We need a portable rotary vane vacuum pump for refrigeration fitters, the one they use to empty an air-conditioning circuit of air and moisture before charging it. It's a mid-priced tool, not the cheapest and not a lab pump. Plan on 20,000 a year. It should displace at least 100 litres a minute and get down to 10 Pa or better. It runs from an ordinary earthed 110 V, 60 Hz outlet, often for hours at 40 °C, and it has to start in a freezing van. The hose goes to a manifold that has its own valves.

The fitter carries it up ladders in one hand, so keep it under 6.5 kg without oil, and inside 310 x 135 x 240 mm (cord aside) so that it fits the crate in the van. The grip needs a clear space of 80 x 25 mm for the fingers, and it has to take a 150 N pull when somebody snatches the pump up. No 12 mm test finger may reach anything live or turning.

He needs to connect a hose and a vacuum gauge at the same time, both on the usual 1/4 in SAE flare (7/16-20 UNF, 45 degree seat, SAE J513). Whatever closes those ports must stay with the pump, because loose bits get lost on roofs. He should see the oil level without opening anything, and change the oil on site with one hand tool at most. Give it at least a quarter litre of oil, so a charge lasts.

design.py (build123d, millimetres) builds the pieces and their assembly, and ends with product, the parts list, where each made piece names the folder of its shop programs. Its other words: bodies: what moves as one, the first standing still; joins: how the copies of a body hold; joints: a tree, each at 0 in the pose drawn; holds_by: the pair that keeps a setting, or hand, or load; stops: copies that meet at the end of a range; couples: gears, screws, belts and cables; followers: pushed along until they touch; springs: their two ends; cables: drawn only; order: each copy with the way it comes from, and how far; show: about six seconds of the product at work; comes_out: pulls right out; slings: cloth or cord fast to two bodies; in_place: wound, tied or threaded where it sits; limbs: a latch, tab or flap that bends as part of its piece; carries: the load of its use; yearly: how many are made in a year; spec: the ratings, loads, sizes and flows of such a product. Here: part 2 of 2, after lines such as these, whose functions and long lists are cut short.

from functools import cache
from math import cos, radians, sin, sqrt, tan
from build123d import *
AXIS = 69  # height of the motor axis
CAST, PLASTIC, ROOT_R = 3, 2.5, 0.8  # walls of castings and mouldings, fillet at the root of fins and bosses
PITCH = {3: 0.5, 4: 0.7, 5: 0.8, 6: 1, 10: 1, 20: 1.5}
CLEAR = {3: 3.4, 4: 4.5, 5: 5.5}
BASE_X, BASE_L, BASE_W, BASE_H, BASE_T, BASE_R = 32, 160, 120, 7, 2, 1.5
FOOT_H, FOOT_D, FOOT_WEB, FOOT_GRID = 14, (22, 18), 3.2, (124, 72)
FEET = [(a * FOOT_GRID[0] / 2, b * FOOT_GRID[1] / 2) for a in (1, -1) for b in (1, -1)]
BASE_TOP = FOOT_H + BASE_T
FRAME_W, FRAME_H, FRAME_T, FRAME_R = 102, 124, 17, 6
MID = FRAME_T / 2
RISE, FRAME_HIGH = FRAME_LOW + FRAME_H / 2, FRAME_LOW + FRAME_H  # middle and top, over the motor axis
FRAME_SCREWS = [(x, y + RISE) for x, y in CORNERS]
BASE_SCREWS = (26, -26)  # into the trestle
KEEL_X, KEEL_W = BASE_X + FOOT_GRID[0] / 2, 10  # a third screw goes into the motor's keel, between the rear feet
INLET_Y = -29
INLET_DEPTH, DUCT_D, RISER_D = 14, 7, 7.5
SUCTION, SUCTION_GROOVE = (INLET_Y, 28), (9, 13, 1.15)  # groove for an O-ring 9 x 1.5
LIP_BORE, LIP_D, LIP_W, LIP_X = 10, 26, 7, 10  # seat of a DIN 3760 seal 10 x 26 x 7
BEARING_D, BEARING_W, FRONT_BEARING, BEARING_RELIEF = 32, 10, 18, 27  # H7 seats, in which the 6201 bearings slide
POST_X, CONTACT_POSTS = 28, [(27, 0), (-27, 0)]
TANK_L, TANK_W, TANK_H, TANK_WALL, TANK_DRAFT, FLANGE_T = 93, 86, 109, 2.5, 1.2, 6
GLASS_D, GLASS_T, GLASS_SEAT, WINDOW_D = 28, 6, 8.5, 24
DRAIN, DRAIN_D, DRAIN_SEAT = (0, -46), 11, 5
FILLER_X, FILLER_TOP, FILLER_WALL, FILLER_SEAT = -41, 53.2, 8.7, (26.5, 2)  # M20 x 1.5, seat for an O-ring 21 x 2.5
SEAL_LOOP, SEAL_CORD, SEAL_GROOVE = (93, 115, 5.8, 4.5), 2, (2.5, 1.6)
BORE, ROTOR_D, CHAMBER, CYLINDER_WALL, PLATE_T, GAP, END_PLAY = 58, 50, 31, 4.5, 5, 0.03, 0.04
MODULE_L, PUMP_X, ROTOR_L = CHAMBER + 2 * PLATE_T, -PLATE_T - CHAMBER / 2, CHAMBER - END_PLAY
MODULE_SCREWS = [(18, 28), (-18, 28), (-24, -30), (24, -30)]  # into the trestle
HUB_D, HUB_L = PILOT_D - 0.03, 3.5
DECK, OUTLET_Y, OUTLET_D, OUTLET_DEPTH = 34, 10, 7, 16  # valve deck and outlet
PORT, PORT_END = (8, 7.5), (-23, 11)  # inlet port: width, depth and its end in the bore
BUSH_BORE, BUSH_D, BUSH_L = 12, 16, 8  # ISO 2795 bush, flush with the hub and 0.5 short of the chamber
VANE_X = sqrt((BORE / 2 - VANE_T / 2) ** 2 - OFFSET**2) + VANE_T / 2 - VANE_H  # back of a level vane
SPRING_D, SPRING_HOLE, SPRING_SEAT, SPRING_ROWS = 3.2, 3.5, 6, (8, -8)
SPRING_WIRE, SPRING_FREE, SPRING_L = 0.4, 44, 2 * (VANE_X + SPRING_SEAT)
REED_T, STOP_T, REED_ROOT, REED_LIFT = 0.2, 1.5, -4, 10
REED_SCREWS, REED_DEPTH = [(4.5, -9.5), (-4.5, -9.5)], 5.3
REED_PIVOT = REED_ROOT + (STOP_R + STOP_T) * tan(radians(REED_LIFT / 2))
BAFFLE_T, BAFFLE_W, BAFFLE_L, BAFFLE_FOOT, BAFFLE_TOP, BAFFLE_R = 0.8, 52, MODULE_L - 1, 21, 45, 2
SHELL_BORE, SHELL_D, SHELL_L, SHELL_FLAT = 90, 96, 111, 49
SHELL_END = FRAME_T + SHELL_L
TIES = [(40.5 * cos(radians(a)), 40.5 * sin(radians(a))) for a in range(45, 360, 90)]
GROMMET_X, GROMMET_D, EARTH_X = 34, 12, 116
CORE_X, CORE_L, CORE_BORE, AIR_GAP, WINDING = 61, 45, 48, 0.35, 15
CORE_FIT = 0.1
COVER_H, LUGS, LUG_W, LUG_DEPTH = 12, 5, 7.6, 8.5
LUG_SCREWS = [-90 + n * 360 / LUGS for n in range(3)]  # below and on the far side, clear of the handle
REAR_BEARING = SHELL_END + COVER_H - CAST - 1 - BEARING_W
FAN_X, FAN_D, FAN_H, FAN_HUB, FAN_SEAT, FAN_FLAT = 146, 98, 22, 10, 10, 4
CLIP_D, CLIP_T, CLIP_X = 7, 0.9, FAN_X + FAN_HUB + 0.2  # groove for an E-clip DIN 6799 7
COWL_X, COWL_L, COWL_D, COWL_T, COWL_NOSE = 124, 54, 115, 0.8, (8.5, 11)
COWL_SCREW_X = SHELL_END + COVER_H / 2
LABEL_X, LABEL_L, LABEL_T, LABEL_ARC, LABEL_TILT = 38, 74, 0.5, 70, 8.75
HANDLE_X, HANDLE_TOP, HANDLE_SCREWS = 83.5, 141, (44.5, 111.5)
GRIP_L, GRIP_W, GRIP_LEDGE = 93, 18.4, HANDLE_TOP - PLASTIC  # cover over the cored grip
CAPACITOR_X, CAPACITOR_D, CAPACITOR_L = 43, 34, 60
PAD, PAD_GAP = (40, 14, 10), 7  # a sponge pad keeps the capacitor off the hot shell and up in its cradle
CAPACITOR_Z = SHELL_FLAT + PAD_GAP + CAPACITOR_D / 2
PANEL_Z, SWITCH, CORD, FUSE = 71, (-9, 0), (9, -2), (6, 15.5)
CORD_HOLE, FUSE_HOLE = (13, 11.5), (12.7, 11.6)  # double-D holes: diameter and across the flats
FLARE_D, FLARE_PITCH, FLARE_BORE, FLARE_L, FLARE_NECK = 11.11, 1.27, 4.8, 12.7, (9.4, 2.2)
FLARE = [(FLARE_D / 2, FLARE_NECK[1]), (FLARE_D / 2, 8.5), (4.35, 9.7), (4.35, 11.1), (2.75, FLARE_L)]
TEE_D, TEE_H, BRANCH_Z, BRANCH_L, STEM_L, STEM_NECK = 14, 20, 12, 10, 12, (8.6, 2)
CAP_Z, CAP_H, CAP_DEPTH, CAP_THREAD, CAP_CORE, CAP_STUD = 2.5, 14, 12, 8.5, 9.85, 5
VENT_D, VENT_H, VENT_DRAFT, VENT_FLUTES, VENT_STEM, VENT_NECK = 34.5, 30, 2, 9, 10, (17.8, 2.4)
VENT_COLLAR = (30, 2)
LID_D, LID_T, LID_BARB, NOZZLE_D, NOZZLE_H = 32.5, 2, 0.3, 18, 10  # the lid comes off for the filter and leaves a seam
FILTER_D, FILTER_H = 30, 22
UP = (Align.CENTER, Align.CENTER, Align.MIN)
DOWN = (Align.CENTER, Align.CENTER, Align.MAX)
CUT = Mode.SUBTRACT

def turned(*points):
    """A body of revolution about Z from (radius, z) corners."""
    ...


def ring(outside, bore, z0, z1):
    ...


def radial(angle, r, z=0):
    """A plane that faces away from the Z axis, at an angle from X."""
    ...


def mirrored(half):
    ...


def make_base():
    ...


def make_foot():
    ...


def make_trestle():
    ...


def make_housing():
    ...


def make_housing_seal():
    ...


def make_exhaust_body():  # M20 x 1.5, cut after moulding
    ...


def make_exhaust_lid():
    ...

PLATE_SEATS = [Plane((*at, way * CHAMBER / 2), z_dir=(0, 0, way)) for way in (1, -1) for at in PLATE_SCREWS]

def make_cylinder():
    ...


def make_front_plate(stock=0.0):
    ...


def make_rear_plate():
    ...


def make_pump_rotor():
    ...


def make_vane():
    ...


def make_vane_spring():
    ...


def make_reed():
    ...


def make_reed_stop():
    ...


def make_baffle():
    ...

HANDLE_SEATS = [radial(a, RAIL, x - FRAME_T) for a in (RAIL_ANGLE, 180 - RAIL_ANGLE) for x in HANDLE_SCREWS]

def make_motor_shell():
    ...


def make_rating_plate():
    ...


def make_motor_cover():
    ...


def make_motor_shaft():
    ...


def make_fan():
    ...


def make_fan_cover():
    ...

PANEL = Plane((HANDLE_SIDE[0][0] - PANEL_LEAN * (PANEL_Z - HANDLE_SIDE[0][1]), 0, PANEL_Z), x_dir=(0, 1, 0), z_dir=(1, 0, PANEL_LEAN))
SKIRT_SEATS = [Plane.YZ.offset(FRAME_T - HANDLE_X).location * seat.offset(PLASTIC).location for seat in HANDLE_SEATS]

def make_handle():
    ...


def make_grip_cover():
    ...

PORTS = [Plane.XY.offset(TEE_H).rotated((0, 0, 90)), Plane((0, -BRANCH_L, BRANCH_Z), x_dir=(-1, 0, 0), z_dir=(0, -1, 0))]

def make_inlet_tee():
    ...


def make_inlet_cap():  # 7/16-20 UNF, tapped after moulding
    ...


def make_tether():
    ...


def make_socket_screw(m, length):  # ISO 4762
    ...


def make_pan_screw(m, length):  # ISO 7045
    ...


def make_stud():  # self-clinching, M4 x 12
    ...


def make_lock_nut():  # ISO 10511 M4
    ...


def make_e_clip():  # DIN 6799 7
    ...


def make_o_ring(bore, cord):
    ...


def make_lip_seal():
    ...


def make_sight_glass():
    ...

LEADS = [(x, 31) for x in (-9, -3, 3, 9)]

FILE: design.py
def make_stator():
    with BuildPart() as p:
        add(ring(SHELL_BORE + CORE_FIT, CORE_BORE, 0, CORE_L))
        with Locations(TIES):
            Hole(2.6)
        with BuildSketch(Plane.XZ):
            with Locations((31.25, CORE_L / 2)):
                RectangleRounded(11.5, CORE_L + 2 * WINDING, 4.5)
        revolve()
        with Locations(LEADS):
            add(ring(3, 0, -WINDING - 2, 0))
    return p.part

def make_cage_rotor():
    r, bore = CORE_BORE / 2 - AIR_GAP, 7.5
    return turned((bore, 0), (14, 0), (15, -7), (r - 2, -7), (r - 1, 0), (r, 0), (r, CORE_L), (r - 1, CORE_L), (r - 2, CORE_L + 7), (15, CORE_L + 7), (14, CORE_L), (bore, CORE_L))


CONTACT_TABS = [(6, 22), (-6, 22)]


def make_start_contacts():
    with BuildPart() as p:
        with BuildSketch():
            Circle(25)
            SlotOverall(62, 10)
            Circle(BEARING_D / 2 + 0.5, mode=CUT)  # the front bearing passes through it
            with Locations(CONTACT_POSTS):
                Circle(CLEAR[3] / 2, mode=CUT)
        extrude(amount=2)
        add(ring(40, BEARING_D + 1, 2, 5))  # the governor's collar holds the contacts shut here at rest
        with Locations([(x, y + 2, 1) for x, y in CONTACT_TABS]):
            Box(4.8, 7, 0.8, align=(Align.CENTER, Align.MIN, Align.CENTER))
    return p.part


def make_governor():
    with BuildPart() as p:
        add(turned((7.8, 0), (20, 0), (20, 2), (10, 2), (10, 13), (13, 13), (13, 15), (7.5, 15), (7.5, 10), (7.8, 10)))
        with GridLocations(26, 1, 2, 1):
            with Locations((0, 0, 9)):
                Box(7, 16, 10)
    return p.part


def make_capacitor():
    with BuildPart() as p:
        Cylinder(CAPACITOR_D / 2, CAPACITOR_L, align=UP)
        fillet(p.edges().filter_by(GeomType.CIRCLE), 1.5)
        with GridLocations(12, 1, 2, 1):
            Box(0.8, 6.3, 8, align=DOWN)
    return p.part


def make_switch_body():  # for a panel hole of 13 x 19.2
    with BuildPart() as p:
        Box(15, 21, 2, align=UP)
        Box(12.8, 19, 11, align=DOWN)
        with BuildSketch(Plane.YZ):
            Polygon(*mirrored([(9.5, -7), (10.1, -PLASTIC - 0.1)]), align=None)
        extrude(amount=3, both=True)
        with Locations((0, 0, 2)):
            Box(10.4, 16.6, 7, align=DOWN, mode=CUT)
        with Locations((0, 3.5, -11), (0, -3.5, -11)):
            Box(4.8, 0.8, 6, align=DOWN)
        Cylinder(1, 12, rotation=(0, 90, 0))
    return p.part


def make_rocker():
    with BuildPart() as p:
        with BuildSketch(Plane.YZ):
            Polygon((-7, -2.5), (7, -2.5), (7.4, 2.4), (0, 3), (-6, 5.4), (-7.6, 2), align=None)
            Circle(1.05, mode=CUT)
        extrude(amount=5, both=True)
    return p.part


def make_cord_grip():
    r, back = CORD_HOLE[0] / 2 - 0.1, -PLASTIC - 0.1
    with BuildPart() as p:
        add(turned((3.4, 0), (r, 0), (r, back), (r + 0.6, back), (r - 0.7, -8), (3.4, -8)))
        Box(CORD_HOLE[1] - 0.2, 20, 8, align=DOWN, mode=Mode.INTERSECT)
        add(ring(2 * r + 3, 6.8, 0, 3))
    return p.part


def make_fuse_holder():
    r, back = FUSE_HOLE[0] / 2 - 0.1, -PLASTIC - 0.1
    with BuildPart() as p:
        add(turned((0, 0), (r, 0), (r, back), (r + 0.6, back), (r - 0.7, -8), (r - 0.7, -22), (0, -22)))
        Box(FUSE_HOLE[1] - 0.2, 20, 22, align=DOWN, mode=Mode.INTERSECT)
        add(turned((0, 6), (5.5, 6), (5.5, 2), (r + 1.4, 2), (r + 1.4, 0), (0, 0)))
        with Locations((0, 0, 6)):
            Box(9, 1.2, 1.5, align=DOWN, mode=CUT)
        with Locations((3, 0, -22), (-3, 0, -22)):
            Box(0.5, 4.8, 6, align=DOWN)
    return p.part


def make_grommet():
    r = GROMMET_D / 2
    return turned((4.5, 1.5), (r + 2, 1.5), (r + 2, 0), (r, 0), (r, -4.5), (r + 0.8, -4.5), (r - 0.3, -6), (4.5, -6))


def make_ring_terminal():
    with BuildPart() as p:
        add(ring(8, 4.3, 0, 0.8))
        with Locations((0, 3.5, 0)):
            Box(3.6, 4, 0.8, align=(Align.CENTER, Align.MIN, Align.MIN))
        with Locations((0, 9, 1.8)):
            Box(3.6, 6, 3.6)
    return p.part


def make_plug():  # NEMA 5-15P
    with BuildPart() as p:
        Box(30, 24, 22, align=(Align.MAX, Align.CENTER, Align.MIN))
        fillet(p.edges().filter_by(Axis.X), 5)
        with Locations((-38, 6.35, 6), (-38, -6.35, 6)):
            Box(16, 1.5, 6.35)
        with Locations((-39.5, 0, 17.9)):
            Cylinder(2.4, 19, rotation=(0, 90, 0))
    return p.part


def on_axis(x, y=0, z=0):
    """The place of a piece whose own Z runs along the motor axis."""
    return Location((0, 0, AXIS)) * Plane.YZ.offset(x).location * Location((y, z))


FLIP = Location((0, 0, 0), (0, 180, 0))
AT_TANK = on_axis(0, 0, RISE)
AT_FILLER = Location((FILLER_X, 0, AXIS + RISE + FILLER_TOP))
AT_TEE = Location((MID, INLET_Y, AXIS + FRAME_HIGH))
AT_PORTS = [AT_TEE * port.location for port in PORTS]
AT_HANDLE = Location((HANDLE_X, 0, AXIS))
AT_SWITCH, AT_CORD, AT_FUSE = (AT_HANDLE * PANEL.location * Location(at) for at in (SWITCH, CORD, FUSE))
AT_DECK = Location((PUMP_X, 0, AXIS + DECK))
AT_FEET = [Location((BASE_X + x, y, FOOT_H)) for x, y in FEET]
PLUG = (165, 48, 0)

if __name__ == "__main__":
    inner_ring, outer_ring = ring(18.4, 12, 0, BEARING_W), ring(BEARING_D, 18.8, 0, BEARING_W)
    bush, washer = ring(BUSH_D + 0.03, BUSH_BORE, 0, BUSH_L), ring(9, 4.3, 0, 0.8)
    vane, spring, foot, cap, tether = make_vane(), make_vane_spring(), make_foot(), make_inlet_cap(), make_tether()
    assembly = Compound(children=[
        on_axis(0) * make_trestle(),  # Trestle-1
        Location((BASE_X, 0, BASE_TOP)) * make_base(),  # Base-1
        *[Location((MID, y, FOOT_H)) * FLIP * make_socket_screw(5, 10) for y in BASE_SCREWS],  # Base screw
        Location((KEEL_X, 0, FOOT_H)) * FLIP * make_socket_screw(5, 8),  # Keel screw-1
        *[at * Location((0, 0, BASE_T)) * FLIP * make_stud() for at in AT_FEET],  # Foot stud
        *[at * foot for at in AT_FEET],  # Foot
        *[at * Location((0, 0, -FOOT_WEB)) * FLIP * washer for at in AT_FEET],  # Foot washer
        *[at * Location((0, 0, -FOOT_WEB - 0.8)) * FLIP * make_lock_nut() for at in AT_FEET],  # Foot nut
        AT_TANK * make_housing(),  # Oil housing-1
        on_axis(-SEAL_GROOVE[1] / 2, 0, RISE) * make_housing_seal(),  # Housing seal-1
        *[on_axis(-FLANGE_T, *at) * FLIP * make_socket_screw(5, 16) for at in FRAME_SCREWS],  # Housing screw
        on_axis(GLASS_SEAT - GLASS_T - TANK_L, 0, RISE) * make_sight_glass(),  # Sight glass-1
        on_axis(GLASS_SEAT - GLASS_T / 2 - TANK_L, 0, RISE) * make_o_ring(24, 2),  # Glass O-ring-1
        AT_TANK * Location((*DRAIN, DRAIN_SEAT - TANK_L)) * FLIP * ring(10, 6.2, 0, 1),  # Drain washer-1
        AT_TANK * Location((*DRAIN, DRAIN_SEAT - TANK_L - 1)) * FLIP * make_socket_screw(6, 10),  # Drain plug-1
        AT_FILLER * make_exhaust_body(),  # Exhaust body-1
        AT_FILLER * Location((0, 0, VENT_COLLAR[1] + 2)) * ring(FILTER_D, 0, 0, FILTER_H),  # Mist filter-1
        AT_FILLER * Location((0, 0, VENT_H)) * make_exhaust_lid(),  # Exhaust lid-1
        AT_FILLER * Location((0, 0, -FILLER_SEAT[1] / 2)) * make_o_ring(21, 2.5),  # Filler O-ring-1
        on_axis(SUCTION_GROOVE[2] / 2, *SUCTION) * make_o_ring(9, 1.5),  # Suction O-ring-1
        on_axis(-PLATE_T) * make_front_plate(),  # Front plate-1
        on_axis(PUMP_X) * make_cylinder(),  # Cylinder-1
        on_axis(-PLATE_T - CHAMBER) * make_rear_plate(),  # Rear plate-1
        *[on_axis(PUMP_X) * seat.offset(PLATE_T).location * make_socket_screw(4, 12) for seat in PLATE_SEATS],  # Plate screw
        *[on_axis(x) * bush for x in (HUB_L - BUSH_L, -MODULE_L - HUB_L)],  # Bush
        on_axis(PUMP_X) * make_pump_rotor(),  # Pump rotor-1
        *[on_axis(PUMP_X) * Location((0, 0, 0), a) * Location((VANE_X, 0)) * vane for a in (0, 180)],  # Vane

        *[Location((PUMP_X + x, -SPRING_L / 2, AXIS), (-90, 0, 0)) * spring for x in SPRING_ROWS],  # Vane spring
        AT_DECK * make_reed(),  # Reed-1
        AT_DECK * Location((0, 0, REED_T)) * make_reed_stop(),  # Reed stop-1
        *[AT_DECK * Location((*at, REED_T + STOP_T)) * make_pan_screw(3, 6) for at in REED_SCREWS],  # Reed screw
        on_axis(-MODULE_L) * make_baffle(),  # Baffle-1
        *[on_axis(-MODULE_L - BAFFLE_T * (y > 0), x, y) * FLIP * make_socket_screw(5, 50) for x, y in MODULE_SCREWS],  # Module screw
        on_axis(LIP_X) * make_lip_seal(),  # Shaft seal-1
        *[on_axis(x) * outer_ring for x in (FRONT_BEARING, REAR_BEARING)],  # Bearing outer ring
        *[on_axis(x) * inner_ring for x in (FRONT_BEARING, REAR_BEARING)],  # Bearing inner ring
        on_axis(REAR_BEARING + BEARING_W) * ring(31.5, 25, 0, 1),  # Wave washer-1
        on_axis(0) * make_motor_shaft(),  # Motor shaft-1
        on_axis(CORE_X) * make_cage_rotor(),  # Cage rotor-1
        on_axis(POST_X + 5) * make_governor(),  # Governor-1
        on_axis(POST_X) * make_start_contacts(),  # Start contacts-1
        *[on_axis(POST_X + 2, *at) * make_pan_screw(3, 8) for at in CONTACT_POSTS],  # Contact screw
        on_axis(FRAME_T) * make_motor_shell(),  # Motor shell-1
        on_axis(CORE_X) * make_stator(),  # Stator-1
        on_axis(LABEL_X) * Location((0, 0, 0), 180 - LABEL_TILT) * make_rating_plate(),  # Rating plate-1
        on_axis(SHELL_END) * make_motor_cover(),  # Motor cover-1
        *[on_axis(SHELL_END + COVER_H, *at) * make_pan_screw(4, 120) for at in TIES],  # Tie screw
        on_axis(FAN_X) * make_fan(),  # Fan-1
        on_axis(CLIP_X) * make_e_clip(),  # Fan clip-1
        on_axis(COWL_X) * make_fan_cover(),  # Fan cover-1
        *[on_axis(COWL_SCREW_X) * radial(a, COWL_D / 2).location * make_pan_screw(4, 8) for a in LUG_SCREWS],  # Fan cover screw
        Location((GROMMET_X, 0, AXIS + SHELL_FLAT)) * make_grommet(),  # Grommet-1
        Location((EARTH_X, 0, AXIS + SHELL_FLAT)) * make_ring_terminal(),  # Earth terminal-1
        Location((EARTH_X, 0, AXIS + SHELL_FLAT + 0.8)) * make_pan_screw(4, 5),  # Earth screw-1
        Location((CAPACITOR_X + CAPACITOR_L / 2, 0, AXIS + SHELL_FLAT)) * Box(*PAD, align=UP),  # Capacitor pad-1
        on_axis(CAPACITOR_X, 0, CAPACITOR_Z) * make_capacitor(),  # Capacitor-1
        AT_HANDLE * make_handle(),  # Handle-1
        AT_HANDLE * Location((0, 0, GRIP_LEDGE)) * make_grip_cover(),  # Grip cover-1
        *[AT_HANDLE * seat * make_pan_screw(4, 10) for seat in SKIRT_SEATS],  # Handle screw
        AT_SWITCH * make_switch_body(),  # Power switch-1
        AT_SWITCH * make_rocker(),  # Rocker-1
        AT_CORD * make_cord_grip(),  # Cord grip-1
        AT_FUSE * make_fuse_holder(),  # Fuse holder-1
        Location(PLUG) * make_plug(),  # Plug-1
        AT_TEE * make_inlet_tee(),  # Inlet tee-1
        *[at * Location((0, 0, CAP_Z)) * cap for at in AT_PORTS],  # Inlet cap
        *[at * Location((0, 0, CAP_Z + CAP_DEPTH)) * ring(10.2, 0, -2.3, 0) for at in AT_PORTS],  # Cap seal
        *[at * Location((0, 0, 0.2)) * tether for at in AT_PORTS],  # Tether
    ])


def made(folder, material, finish, **more):
    return {"folder": folder, "material": material, "finish": finish, **more}


def bought(name, material, finish, **more):
    return {"bought": name, "material": material, "finish": finish, **more}


def copies(name, count):
    return [f"{name}-{n + 1}" for n in range(count)]


def thread(male, d, pitch, start, end):
    return {"male": male, "d": d, "pitch": pitch, "from": list(start), "to": list(end)}


def put(names, way, travel):
    return {"put": [names] if isinstance(names, str) else names, "from": way, "travel": travel}


def wire(colour, *spots, d=2):
    """A lead through (x, y, height over the motor axis, direction) spots."""
    return {"d": d, "finish": colour + " plastic", "through": [["frame", [x, y, AXIS + z], way] for x, y, z, way in spots]}


def spot(place, *point):
    x, y, z = (place * Location(point)).position
    return x, y, z - AXIS


def grommet(dx, y, way):
    return [(GROMMET_X + dx, y, SHELL_FLAT + z, way) for z in (2, -6)[::-way[2]]]


AFT, FORE, ABOVE, BELOW, FAR, NEAR = [1, 0, 0], [-1, 0, 0], [0, 0, 1], [0, 0, -1], [0, 1, 0], [0, -1, 0]
BLACK, GREY, RUBBER, BODY_PAINT = "black plastic", "#b4b7ba plastic", "black rubber", "#d8dadc paint"
CORD_END = spot(AT_CORD, 0, 0, -10)
LEAD_ENDS = [(CORE_X - WINDING - 2, y, z, AFT) for y, z in LEADS]
CAPACITOR_TABS = [(CAPACITOR_X - 7, y, CAPACITOR_Z, AFT) for y in (6, -6)]

product = {
    "name": "Rotary vane vacuum pump, 114 L/min",
    "yearly": 20000,
    "pieces": {
        "Trestle": made("trestle", "aluminium A380", BODY_PAINT, threads=[thread(False, 10, 1, (INLET_Y, FRAME_HIGH, MID), (INLET_Y, FRAME_HIGH - INLET_DEPTH, MID))]),
        "Base": made("base", "steel DC01", BODY_PAINT),
        "Foot": made("foot", "rubber NBR", RUBBER),
        "Oil housing": made("oil_housing", "aluminium A380", BODY_PAINT, threads=[thread(False, 20, 1.5, (0, FILLER_TOP - FILLER_SEAT[1], FILLER_X), (0, FILLER_TOP - FILLER_WALL, FILLER_X))]),
        "Housing seal": made("housing_seal", "rubber NBR", RUBBER),
        "Exhaust body": made("exhaust_body", "PA6", GREY, threads=[thread(True, 20, 1.5, (0, 0, -VENT_STEM), (0, 0, -VENT_NECK[1]))]),
        "Exhaust lid": made("exhaust_lid", "PA6", GREY),
        "Front plate": made("front_plate", "sintered steel", "blackened steel"),
        "Cylinder": made("cylinder", "sintered steel", "blackened steel"),
        "Rear plate": made("rear_plate", "sintered steel", "blackened steel"),
        "Pump rotor": made("pump_rotor", "sintered steel", "blackened steel"),
        "Vane": made("vane", "phenolic laminate", "brown plastic"),
        "Vane spring": made("vane_spring", "spring steel", "steel"),
        "Reed": made("reed", "spring steel", "steel"),
        "Reed stop": made("reed_stop", "steel DC01", "zinc steel"),
        "Baffle": made("baffle", "steel DC01", "zinc steel"),
        "Motor shaft": made("motor_shaft", "steel C45", "steel"),
        "Motor shell": made("motor_shell", "aluminium 6063-T6", BODY_PAINT),
        "Rating plate": made("rating_plate", "aluminium 1050-H14", "aluminium"),
        "Motor cover": made("motor_cover", "aluminium A380", "aluminium"),
        "Fan": made("fan", "PA6", BLACK),
        "Fan cover": made("fan_cover", "steel DC01", BODY_PAINT),
        "Handle": made("handle", "PA6-GF30 V0", GREY),
        "Grip cover": made("grip_cover", "PA6-GF30 V0", GREY),
        "Inlet tee": made("inlet_tee", "brass CW617N", "brass", threads=[
            thread(True, 10, 1, (0, 0, -STEM_L), (0, 0, -STEM_NECK[1])),
            *(thread(True, FLARE_D, FLARE_PITCH, port.offset(FLARE[1][1]).origin, port.offset(FLARE[0][1]).origin) for port in PORTS)]),
        "Inlet cap": made("inlet_cap", "PA6", GREY, threads=[thread(False, FLARE_D, FLARE_PITCH, (0, 0, 0), (0, 0, CAP_THREAD))]),
        "Tether": made("tether", "rubber NBR", "#b4b7ba rubber"),
        "Foot washer": {"bought": "ISO7089 M4"},
        "Foot stud": {"bought": "STUD M4x12", "finish": BODY_PAINT},
        "Foot nut": {"bought": "ISO10511 M4"},
        "Fan clip": {"bought": "DIN6799 7"},
        "Drain plug": {"bought": "ISO4762 M6x10", "finish": "blackened steel"},
        "Earth screw": {"bought": "ISO7045 M4x5"},
        "Base screw": {"bought": "ISO4762 M5x10"},
        "Keel screw": {"bought": "ISO4762 M5x8"},
        "Housing screw": {"bought": "ISO4762 M5x16", "finish": "zinc steel"},
        "Reed screw": {"bought": "ISO7045 M3x6"},
        "Plate screw": {"bought": "ISO4762 M4x12"},
        "Module screw": {"bought": "ISO4762 M5x50"},
        "Contact screw": {"bought": "ISO7045 M3x8"},
        "Tie screw": bought("motor through-bolt M4 x 120, pan head", "steel", "zinc steel", threads=[thread(True, 4, PITCH[4], (0, 0, -120), (0, 0, -95))]),
        "Fan cover screw": {"bought": "ISO7045 M4x8"},
        "Handle screw": {"bought": "ISO7045 M4x10"},
        "Bearing outer ring": {"bought": "BEARING 6201"},
        "Bearing inner ring": {"bought": "BEARING 6201"},
        "Filler O-ring": bought("ORING 21x2.5", "rubber NBR", RUBBER),
        "Glass O-ring": bought("ORING 24x2", "rubber NBR", RUBBER),
        "Suction O-ring": bought("ORING 9x1.5", "rubber NBR", RUBBER),
        "Cap seal": bought("flare cap sealing disc 10.2 x 2.3", "rubber NBR", RUBBER),
        "Drain washer": bought("copper sealing washer DIN 7603 A 6 x 10 x 1", "copper", "copper"),
        "Sight glass": bought("press-in oil sight glass 28 x 6 with a retaining rib", "PC", "clear"),
        "Mist filter": bought("oil mist filter, open-cell foam plug 30 x 22", "foam", "dark grey rubber", grams=1),
        "Capacitor pad": bought("self-adhesive silicone sponge pad 40 x 14 x 10", "foam", "dark grey rubber", grams=2),
        "Bush": bought("sintered bronze bush ISO 2795 12 x 16 x 8", "sintered bronze", "bronze"),
        "Shaft seal": bought("rotary shaft lip seal DIN 3760 10 x 26 x 7", "rubber NBR", RUBBER),
        "Wave washer": bought("wave spring washer for a 6201 bearing, 1 mm fitted, 2.5 mm free", "spring steel", "steel", flexible=True),
        "Stator": bought("wound motor stator 110 V 60 Hz 250 W, 2 poles, with thermal protector", "steel", "copper", grams=1500),
        "Cage rotor": bought("cage rotor of the 250 W induction motor", "steel", "steel", grams=520),
        "Governor": bought("centrifugal governor for a start switch, opens at 2,600 rpm", "steel", "zinc steel", grams=30),
        "Start contacts": bought("centrifugal start switch contact plate 250 V 10 A", "bakelite", "brown plastic", grams=12),
        "Capacitor": bought("motor start capacitor 100 uF 250 V", "PP", BLACK, grams=65),
        "Power switch": bought("snap-in rocker switch 250 V 10 A", "PA6 V0", BLACK, grams=4),
        "Rocker": bought("snap-in rocker switch 250 V 10 A", "PA6 V0", "#c0281e plastic", grams=1),
        "Cord grip": bought("snap-in strain relief grommet and cord clamp for a 7 mm cord", "PA6", BLACK),
        "Fuse holder": bought("snap-in panel fuse holder 250 V 10 A with a 5 x 20 time-lag fuse T8A", "PA6 V0", BLACK, grams=6),
        "Grommet": bought("rubber grommet for a 12 mm hole", "rubber NBR", RUBBER),
        "Earth terminal": bought("ring terminal M4 with locking teeth", "brass C260", "tin"),
        "Plug": bought("mains plug NEMA 5-15P moulded on a 3-core cord", "PVC", BLACK, grams=35),
    },
    "bodies": {
        "frame": ["Trestle-1"],
        "rotor": ["Motor shaft-1", "Cage rotor-1", "Governor-1", "Fan-1", "Fan clip-1", *copies("Bearing inner ring", 2)],
        "pump rotor": ["Pump rotor-1"],
        "vane 1": ["Vane-1"],
        "vane 2": ["Vane-2"],
        "top cap": ["Inlet cap-1", "Cap seal-1"],
        "side cap": ["Inlet cap-2", "Cap seal-2"],
        "exhaust cap": ["Exhaust body-1", "Mist filter-1", "Exhaust lid-1"],
        "rocker": ["Rocker-1"],
    },
    "joins": [
        ["Sight glass-1", "Oil housing-1", "press"], ["Shaft seal-1", "Trestle-1", "press"],
        ["Bush-1", "Front plate-1", "press"], ["Bush-2", "Rear plate-1", "press"],
        ["Stator-1", "Motor shell-1", "press"],  # shrunk into the heated shell
        *([name, "Motor shaft-1", "press"] for name in ("Cage rotor-1", "Governor-1", *copies("Bearing inner ring", 2))),
        ["Fan-1", "Motor shaft-1", "press"],  # lightly: the flat drives it and the clip keeps it on
        *([name, "Base-1", "press"] for name in copies("Foot stud", 4)),  # clinched in before the base is coated
        ["Rating plate-1", "Motor shell-1", "glue"], ["Capacitor pad-1", "Motor shell-1", "glue"],
        ["Inlet tee-1", "Trestle-1", "glue"],  # anaerobic sealant in the thread, set with the branch to the side
        ["Grip cover-1", "Handle-1", "weld"],
        ["Exhaust lid-1", "Exhaust body-1", "snap"], ["Mist filter-1", "Exhaust body-1", "press"],
        *([name, "Handle-1", "snap"] for name in ("Power switch-1", "Cord grip-1", "Fuse holder-1")),
        ["Grommet-1", "Motor shell-1", "snap"],
        *([f"Cap seal-{n}", f"Inlet cap-{n}", "press"] for n in (1, 2)),
    ],
    "joints": [
        {"name": "motor", "type": "hinge", "on": "frame", "moves": "rotor", "at": [0, 0, AXIS], "axis": AFT},
        {"name": "pump", "type": "hinge", "on": "frame", "moves": "pump rotor", "at": [PUMP_X, 0, AXIS], "axis": AFT},
        *({"name": name, "type": "slide", "on": "pump rotor", "moves": name, "at": [PUMP_X, 0, AXIS], "axis": way, "range": [-3.8, 4.4]}
          for name, way in (("vane 1", FAR), ("vane 2", NEAR))),
        *({"name": name, "type": "screw", "on": "frame", "moves": name, "at": list(at.position), "axis": way, "pitch": FLARE_PITCH, "range": [0, 3060], "comes_out": True}
          for name, at, way in zip(("top cap", "side cap"), AT_PORTS, (ABOVE, NEAR))),
        {"name": "exhaust cap", "type": "screw", "on": "frame", "moves": "exhaust cap", "at": list(AT_FILLER.position), "axis": ABOVE, "pitch": 1.5, "range": [0, 2160], "comes_out": True},
        {"name": "switch", "type": "hinge", "on": "frame", "moves": "rocker", "at": list(AT_SWITCH.position), "axis": FAR, "range": [0, 22], "holds_by": ["Rocker-1", "Power switch-1"]},
    ],
    "couples": [{"follows": "pump", "drive": "motor", "ratio": 1, "between": ["Pump rotor-1", "Motor shaft-1"]}],  # no gears: the shaft's hardened tang lies in the rotor's slot
    "followers": [{"joint": f"vane {n}", "between": [f"Vane-{n}", "Cylinder-1"], "toward": 1} for n in (1, 2)],
    "springs": [{"copy": f"Vane spring-{n + 1}", "from": ["vane 2", [PUMP_X + x, -SPRING_L / 2, AXIS]], "to": ["vane 1", [PUMP_X + x, SPRING_L / 2, AXIS]]} for n, x in enumerate(SPRING_ROWS)],
    "limbs": [{"name": "reed", "of": "Reed-1", "box": [[-10, REED_PIVOT, -1], [10, 17, 1]], "at": [PUMP_X, REED_PIVOT, AXIS + DECK + REED_T], "axis": AFT, "range": [0, REED_LIFT]}],
    "stops": [{"joint": "reed", "at": REED_LIFT, "between": ["reed", "Reed stop-1"]}],
    "slings": [["Tether-1", "frame", "top cap"], ["Tether-2", "frame", "side cap"]],
    "cables": [
        # Cord; live to the fuse, on to the switch and to the motor; neutral; earth; the start branch through contacts and capacitor.
        wire("black", (*CORD_END, AFT), (*spot(AT_CORD, 0, 0, 4), AFT), (158, 28, 62, FAR), (166, 63, 12, BELOW), (181, 54, -40, BELOW), (PLUG[0], PLUG[1], 11 - AXIS, FORE), d=7),
        wire("black", (*CORD_END, FORE), (113, 11, 78, ABOVE), (*spot(AT_FUSE, 3, 0, -27), AFT)),
        wire("black", (*spot(AT_FUSE, -3, 0, -27), FORE), (113, -3, 80, BELOW), (*spot(AT_SWITCH, 0, 3.5, -16), AFT)),
        wire("black", (*spot(AT_SWITCH, 0, -3.5, -16), FORE), (108, -17, 52, FORE), (48, -17, 52, FORE), *grommet(-1.6, -1.6, BELOW), LEAD_ENDS[0]),
        wire("white", (*CORD_END, FORE), (108, 16, 54, FORE), (48, 17, 52, FORE), *grommet(-1.6, 1.6, BELOW), LEAD_ENDS[3]),
        wire("green", (*CORD_END, FORE), (EARTH_X + 5, 17, 56, BELOW), (EARTH_X, 11, SHELL_FLAT + 1.8, NEAR)),
        wire("red", (*LEAD_ENDS[1][:3], FORE), (POST_X + 1, CONTACT_TABS[1][0], 30, FORE)),
        wire("red", (POST_X + 1, CONTACT_TABS[0][0], 30, ABOVE), *grommet(1.6, 1.6, ABOVE), CAPACITOR_TABS[0]),
        wire("blue", (*CAPACITOR_TABS[1][:3], FORE), *grommet(1.6, -1.6, BELOW), LEAD_ENDS[2]),
    ],
    "order": [
        {"put": ["Trestle-1"]},
        put("Shaft seal-1", AFT, 30),
        put("Start contacts-1", AFT, 20),
        put(copies("Contact screw", 2), AFT, 20),
        {"group": "motor rotor", "steps": [{"put": ["Motor shaft-1"]}, put("Cage rotor-1", AFT, 115), put("Governor-1", FORE, 55),
                                           *(put([f"Bearing outer ring-{n}", f"Bearing inner ring-{n}"], way, 45) for n, way in ((1, FORE), (2, AFT)))]},
        put("@motor rotor", AFT, 45),  # both outer rings slide into their seats, and the wave washer preloads them
        {"group": "motor frame", "steps": [{"put": ["Motor shell-1"]}, put("Stator-1", AFT, 95), put("Grommet-1", ABOVE, 15), put("Rating plate-1", NEAR, 20)]},
        put("@motor frame", AFT, 155),
        put("Wave washer-1", AFT, 35),
        put("Motor cover-1", AFT, 45),
        put(copies("Tie screw", 4), AFT, 130),
        put("Fan-1", AFT, 25),
        put("Fan clip-1", NEAR, 12),
        put("Fan cover-1", AFT, 55),
        *(put(f"Fan cover screw-{n + 1}", [0, cos(radians(a)), sin(radians(a))], 15) for n, a in enumerate(LUG_SCREWS)),
        put("Suction O-ring-1", FORE, 10),
        {"group": "front", "steps": [{"put": ["Front plate-1"]}, put("Bush-1", AFT, 15)]},
        {"group": "rear", "steps": [{"put": ["Rear plate-1"]}, put("Bush-2", FORE, 15)]},
        {"group": "pump", "steps": [{"put": ["Pump rotor-1"]}, put(copies("Vane spring", 2), FAR, 50), put("Vane-1", FAR, 25), put("Vane-2", NEAR, 25), put("Cylinder-1", FORE, 45),
                                    put("@front", AFT, 20), put(copies("Plate screw", 4)[:2], AFT, 15),  # the gap is set here
                                    put("@rear", FORE, 15), put(copies("Plate screw", 4)[2:], FORE, 15),
                                    put("Reed-1", ABOVE, 10), put("Reed stop-1", ABOVE, 10), put(copies("Reed screw", 2), ABOVE, 15)]},
        put("@pump", FORE, 25),
        put("Baffle-1", FORE, 50),
        put(copies("Module screw", 4), FORE, 65),
        {"group": "tank", "steps": [{"put": ["Oil housing-1"]}, {"group": "window", "steps": [{"put": ["Sight glass-1"]}, put("Glass O-ring-1", AFT, 8)]}, put("@window", FORE, 15),
                                    put("Drain washer-1", FORE, 15), put("Drain plug-1", FORE, 20), put("Housing seal-1", AFT, 10)]},
        put("@tank", FORE, 60),
        put(copies("Housing screw", 4), FORE, 20),
        put("Inlet tee-1", ABOVE, 15),
        *(step for n, way in ((1, ABOVE), (2, NEAR)) for step in (
            {"group": f"cap {n}", "steps": [{"put": [f"Inlet cap-{n}"]}, put(f"Cap seal-{n}", [-v for v in way], 15)]},
            put(f"@cap {n}", way, 15), {"put": [f"Tether-{n}"], "in_place": "threaded"})),  # stretched over the bare flare, then over the cap's stud
        put("Earth terminal-1", ABOVE, 10),
        put("Earth screw-1", ABOVE, 15),
        put("Capacitor pad-1", ABOVE, 15),
        put("Capacitor-1", ABOVE, 20),
        {"group": "handle", "steps": [{"put": ["Handle-1"]}, put("Grip cover-1", ABOVE, 10), put(["Power switch-1", "Rocker-1"], list(PANEL.z_dir), 25),
                                      put("Cord grip-1", list(PANEL.z_dir), 15), put("Fuse holder-1", list(PANEL.z_dir), 35)]},
        put("@handle", ABOVE, 55),
        *(put(f"Handle screw-{n + 1}", [0, seat.z_dir.X, seat.z_dir.Y], 15) for n, seat in enumerate(HANDLE_SEATS)),
        {"group": "base", "steps": [{"put": ["Base-1"]}, put(copies("Foot stud", 4), ABOVE, 15), *(put(copies(name, 4), BELOW, 20) for name in ("Foot", "Foot washer", "Foot nut"))]},
        put("@base", BELOW, 15),
        put([*copies("Base screw", 2), "Keel screw-1"], BELOW, 15),
        put("Filler O-ring-1", ABOVE, 10),
        {"group": "exhaust", "steps": [{"put": ["Exhaust body-1"]}, put("Mist filter-1", ABOVE, 30), put("Exhaust lid-1", ABOVE, 10)]},
        put("@exhaust", ABOVE, 15),
        put("Plug-1", FAR, 30),
    ],
    "show": [
        {"move": {"top cap": 3060}, "seconds": 1.5},
        {"move": {"switch": 22}, "seconds": 0.4},
        {"move": {"motor": 1440}, "seconds": 3.5, "steady": True},
        {"move": {"switch": 0, "top cap": 0}, "seconds": 1},
    ],
    "carries": [{"on": ["Handle-1"], "newtons": 150, "way": ABOVE}],  # the pump's own weight, snatched up, as a steady pull

    "spec": {
        "size": [275, 122, 220], "grams": 5000, "volts": 110, "watts": 250,
        "mates": [["Inlet tee-1", "7/16-20"]],
        # From the flare to the inlet port, 1 bar under the air outside; from the outlet past the reed to the exhaust.
        # The vanes carry the air from the one to the other
        "flows": [
            {"of": "air", "bar": 1, "in": list((AT_PORTS[0] * Pos(0, 0, FLARE_L - 3)).position), "out": [-PLATE_T - PORT[1] / 2, SUCTION[0], AXIS + SUCTION[1]], "bore": 4.5},
            {"of": "air", "bar": 1, "in": [PUMP_X, OUTLET_Y, AXIS + DECK - 5], "out": list((AT_FILLER * Pos(0, NOZZLE_D / 4, VENT_H + NOZZLE_H / 2 - 1)).position), "open": {"reed": REED_LIFT}, "shut": {"reed": 0}},
        ],
        "loads": [{"joint": "motor", "newton_metres": 0.7}],
    },
}
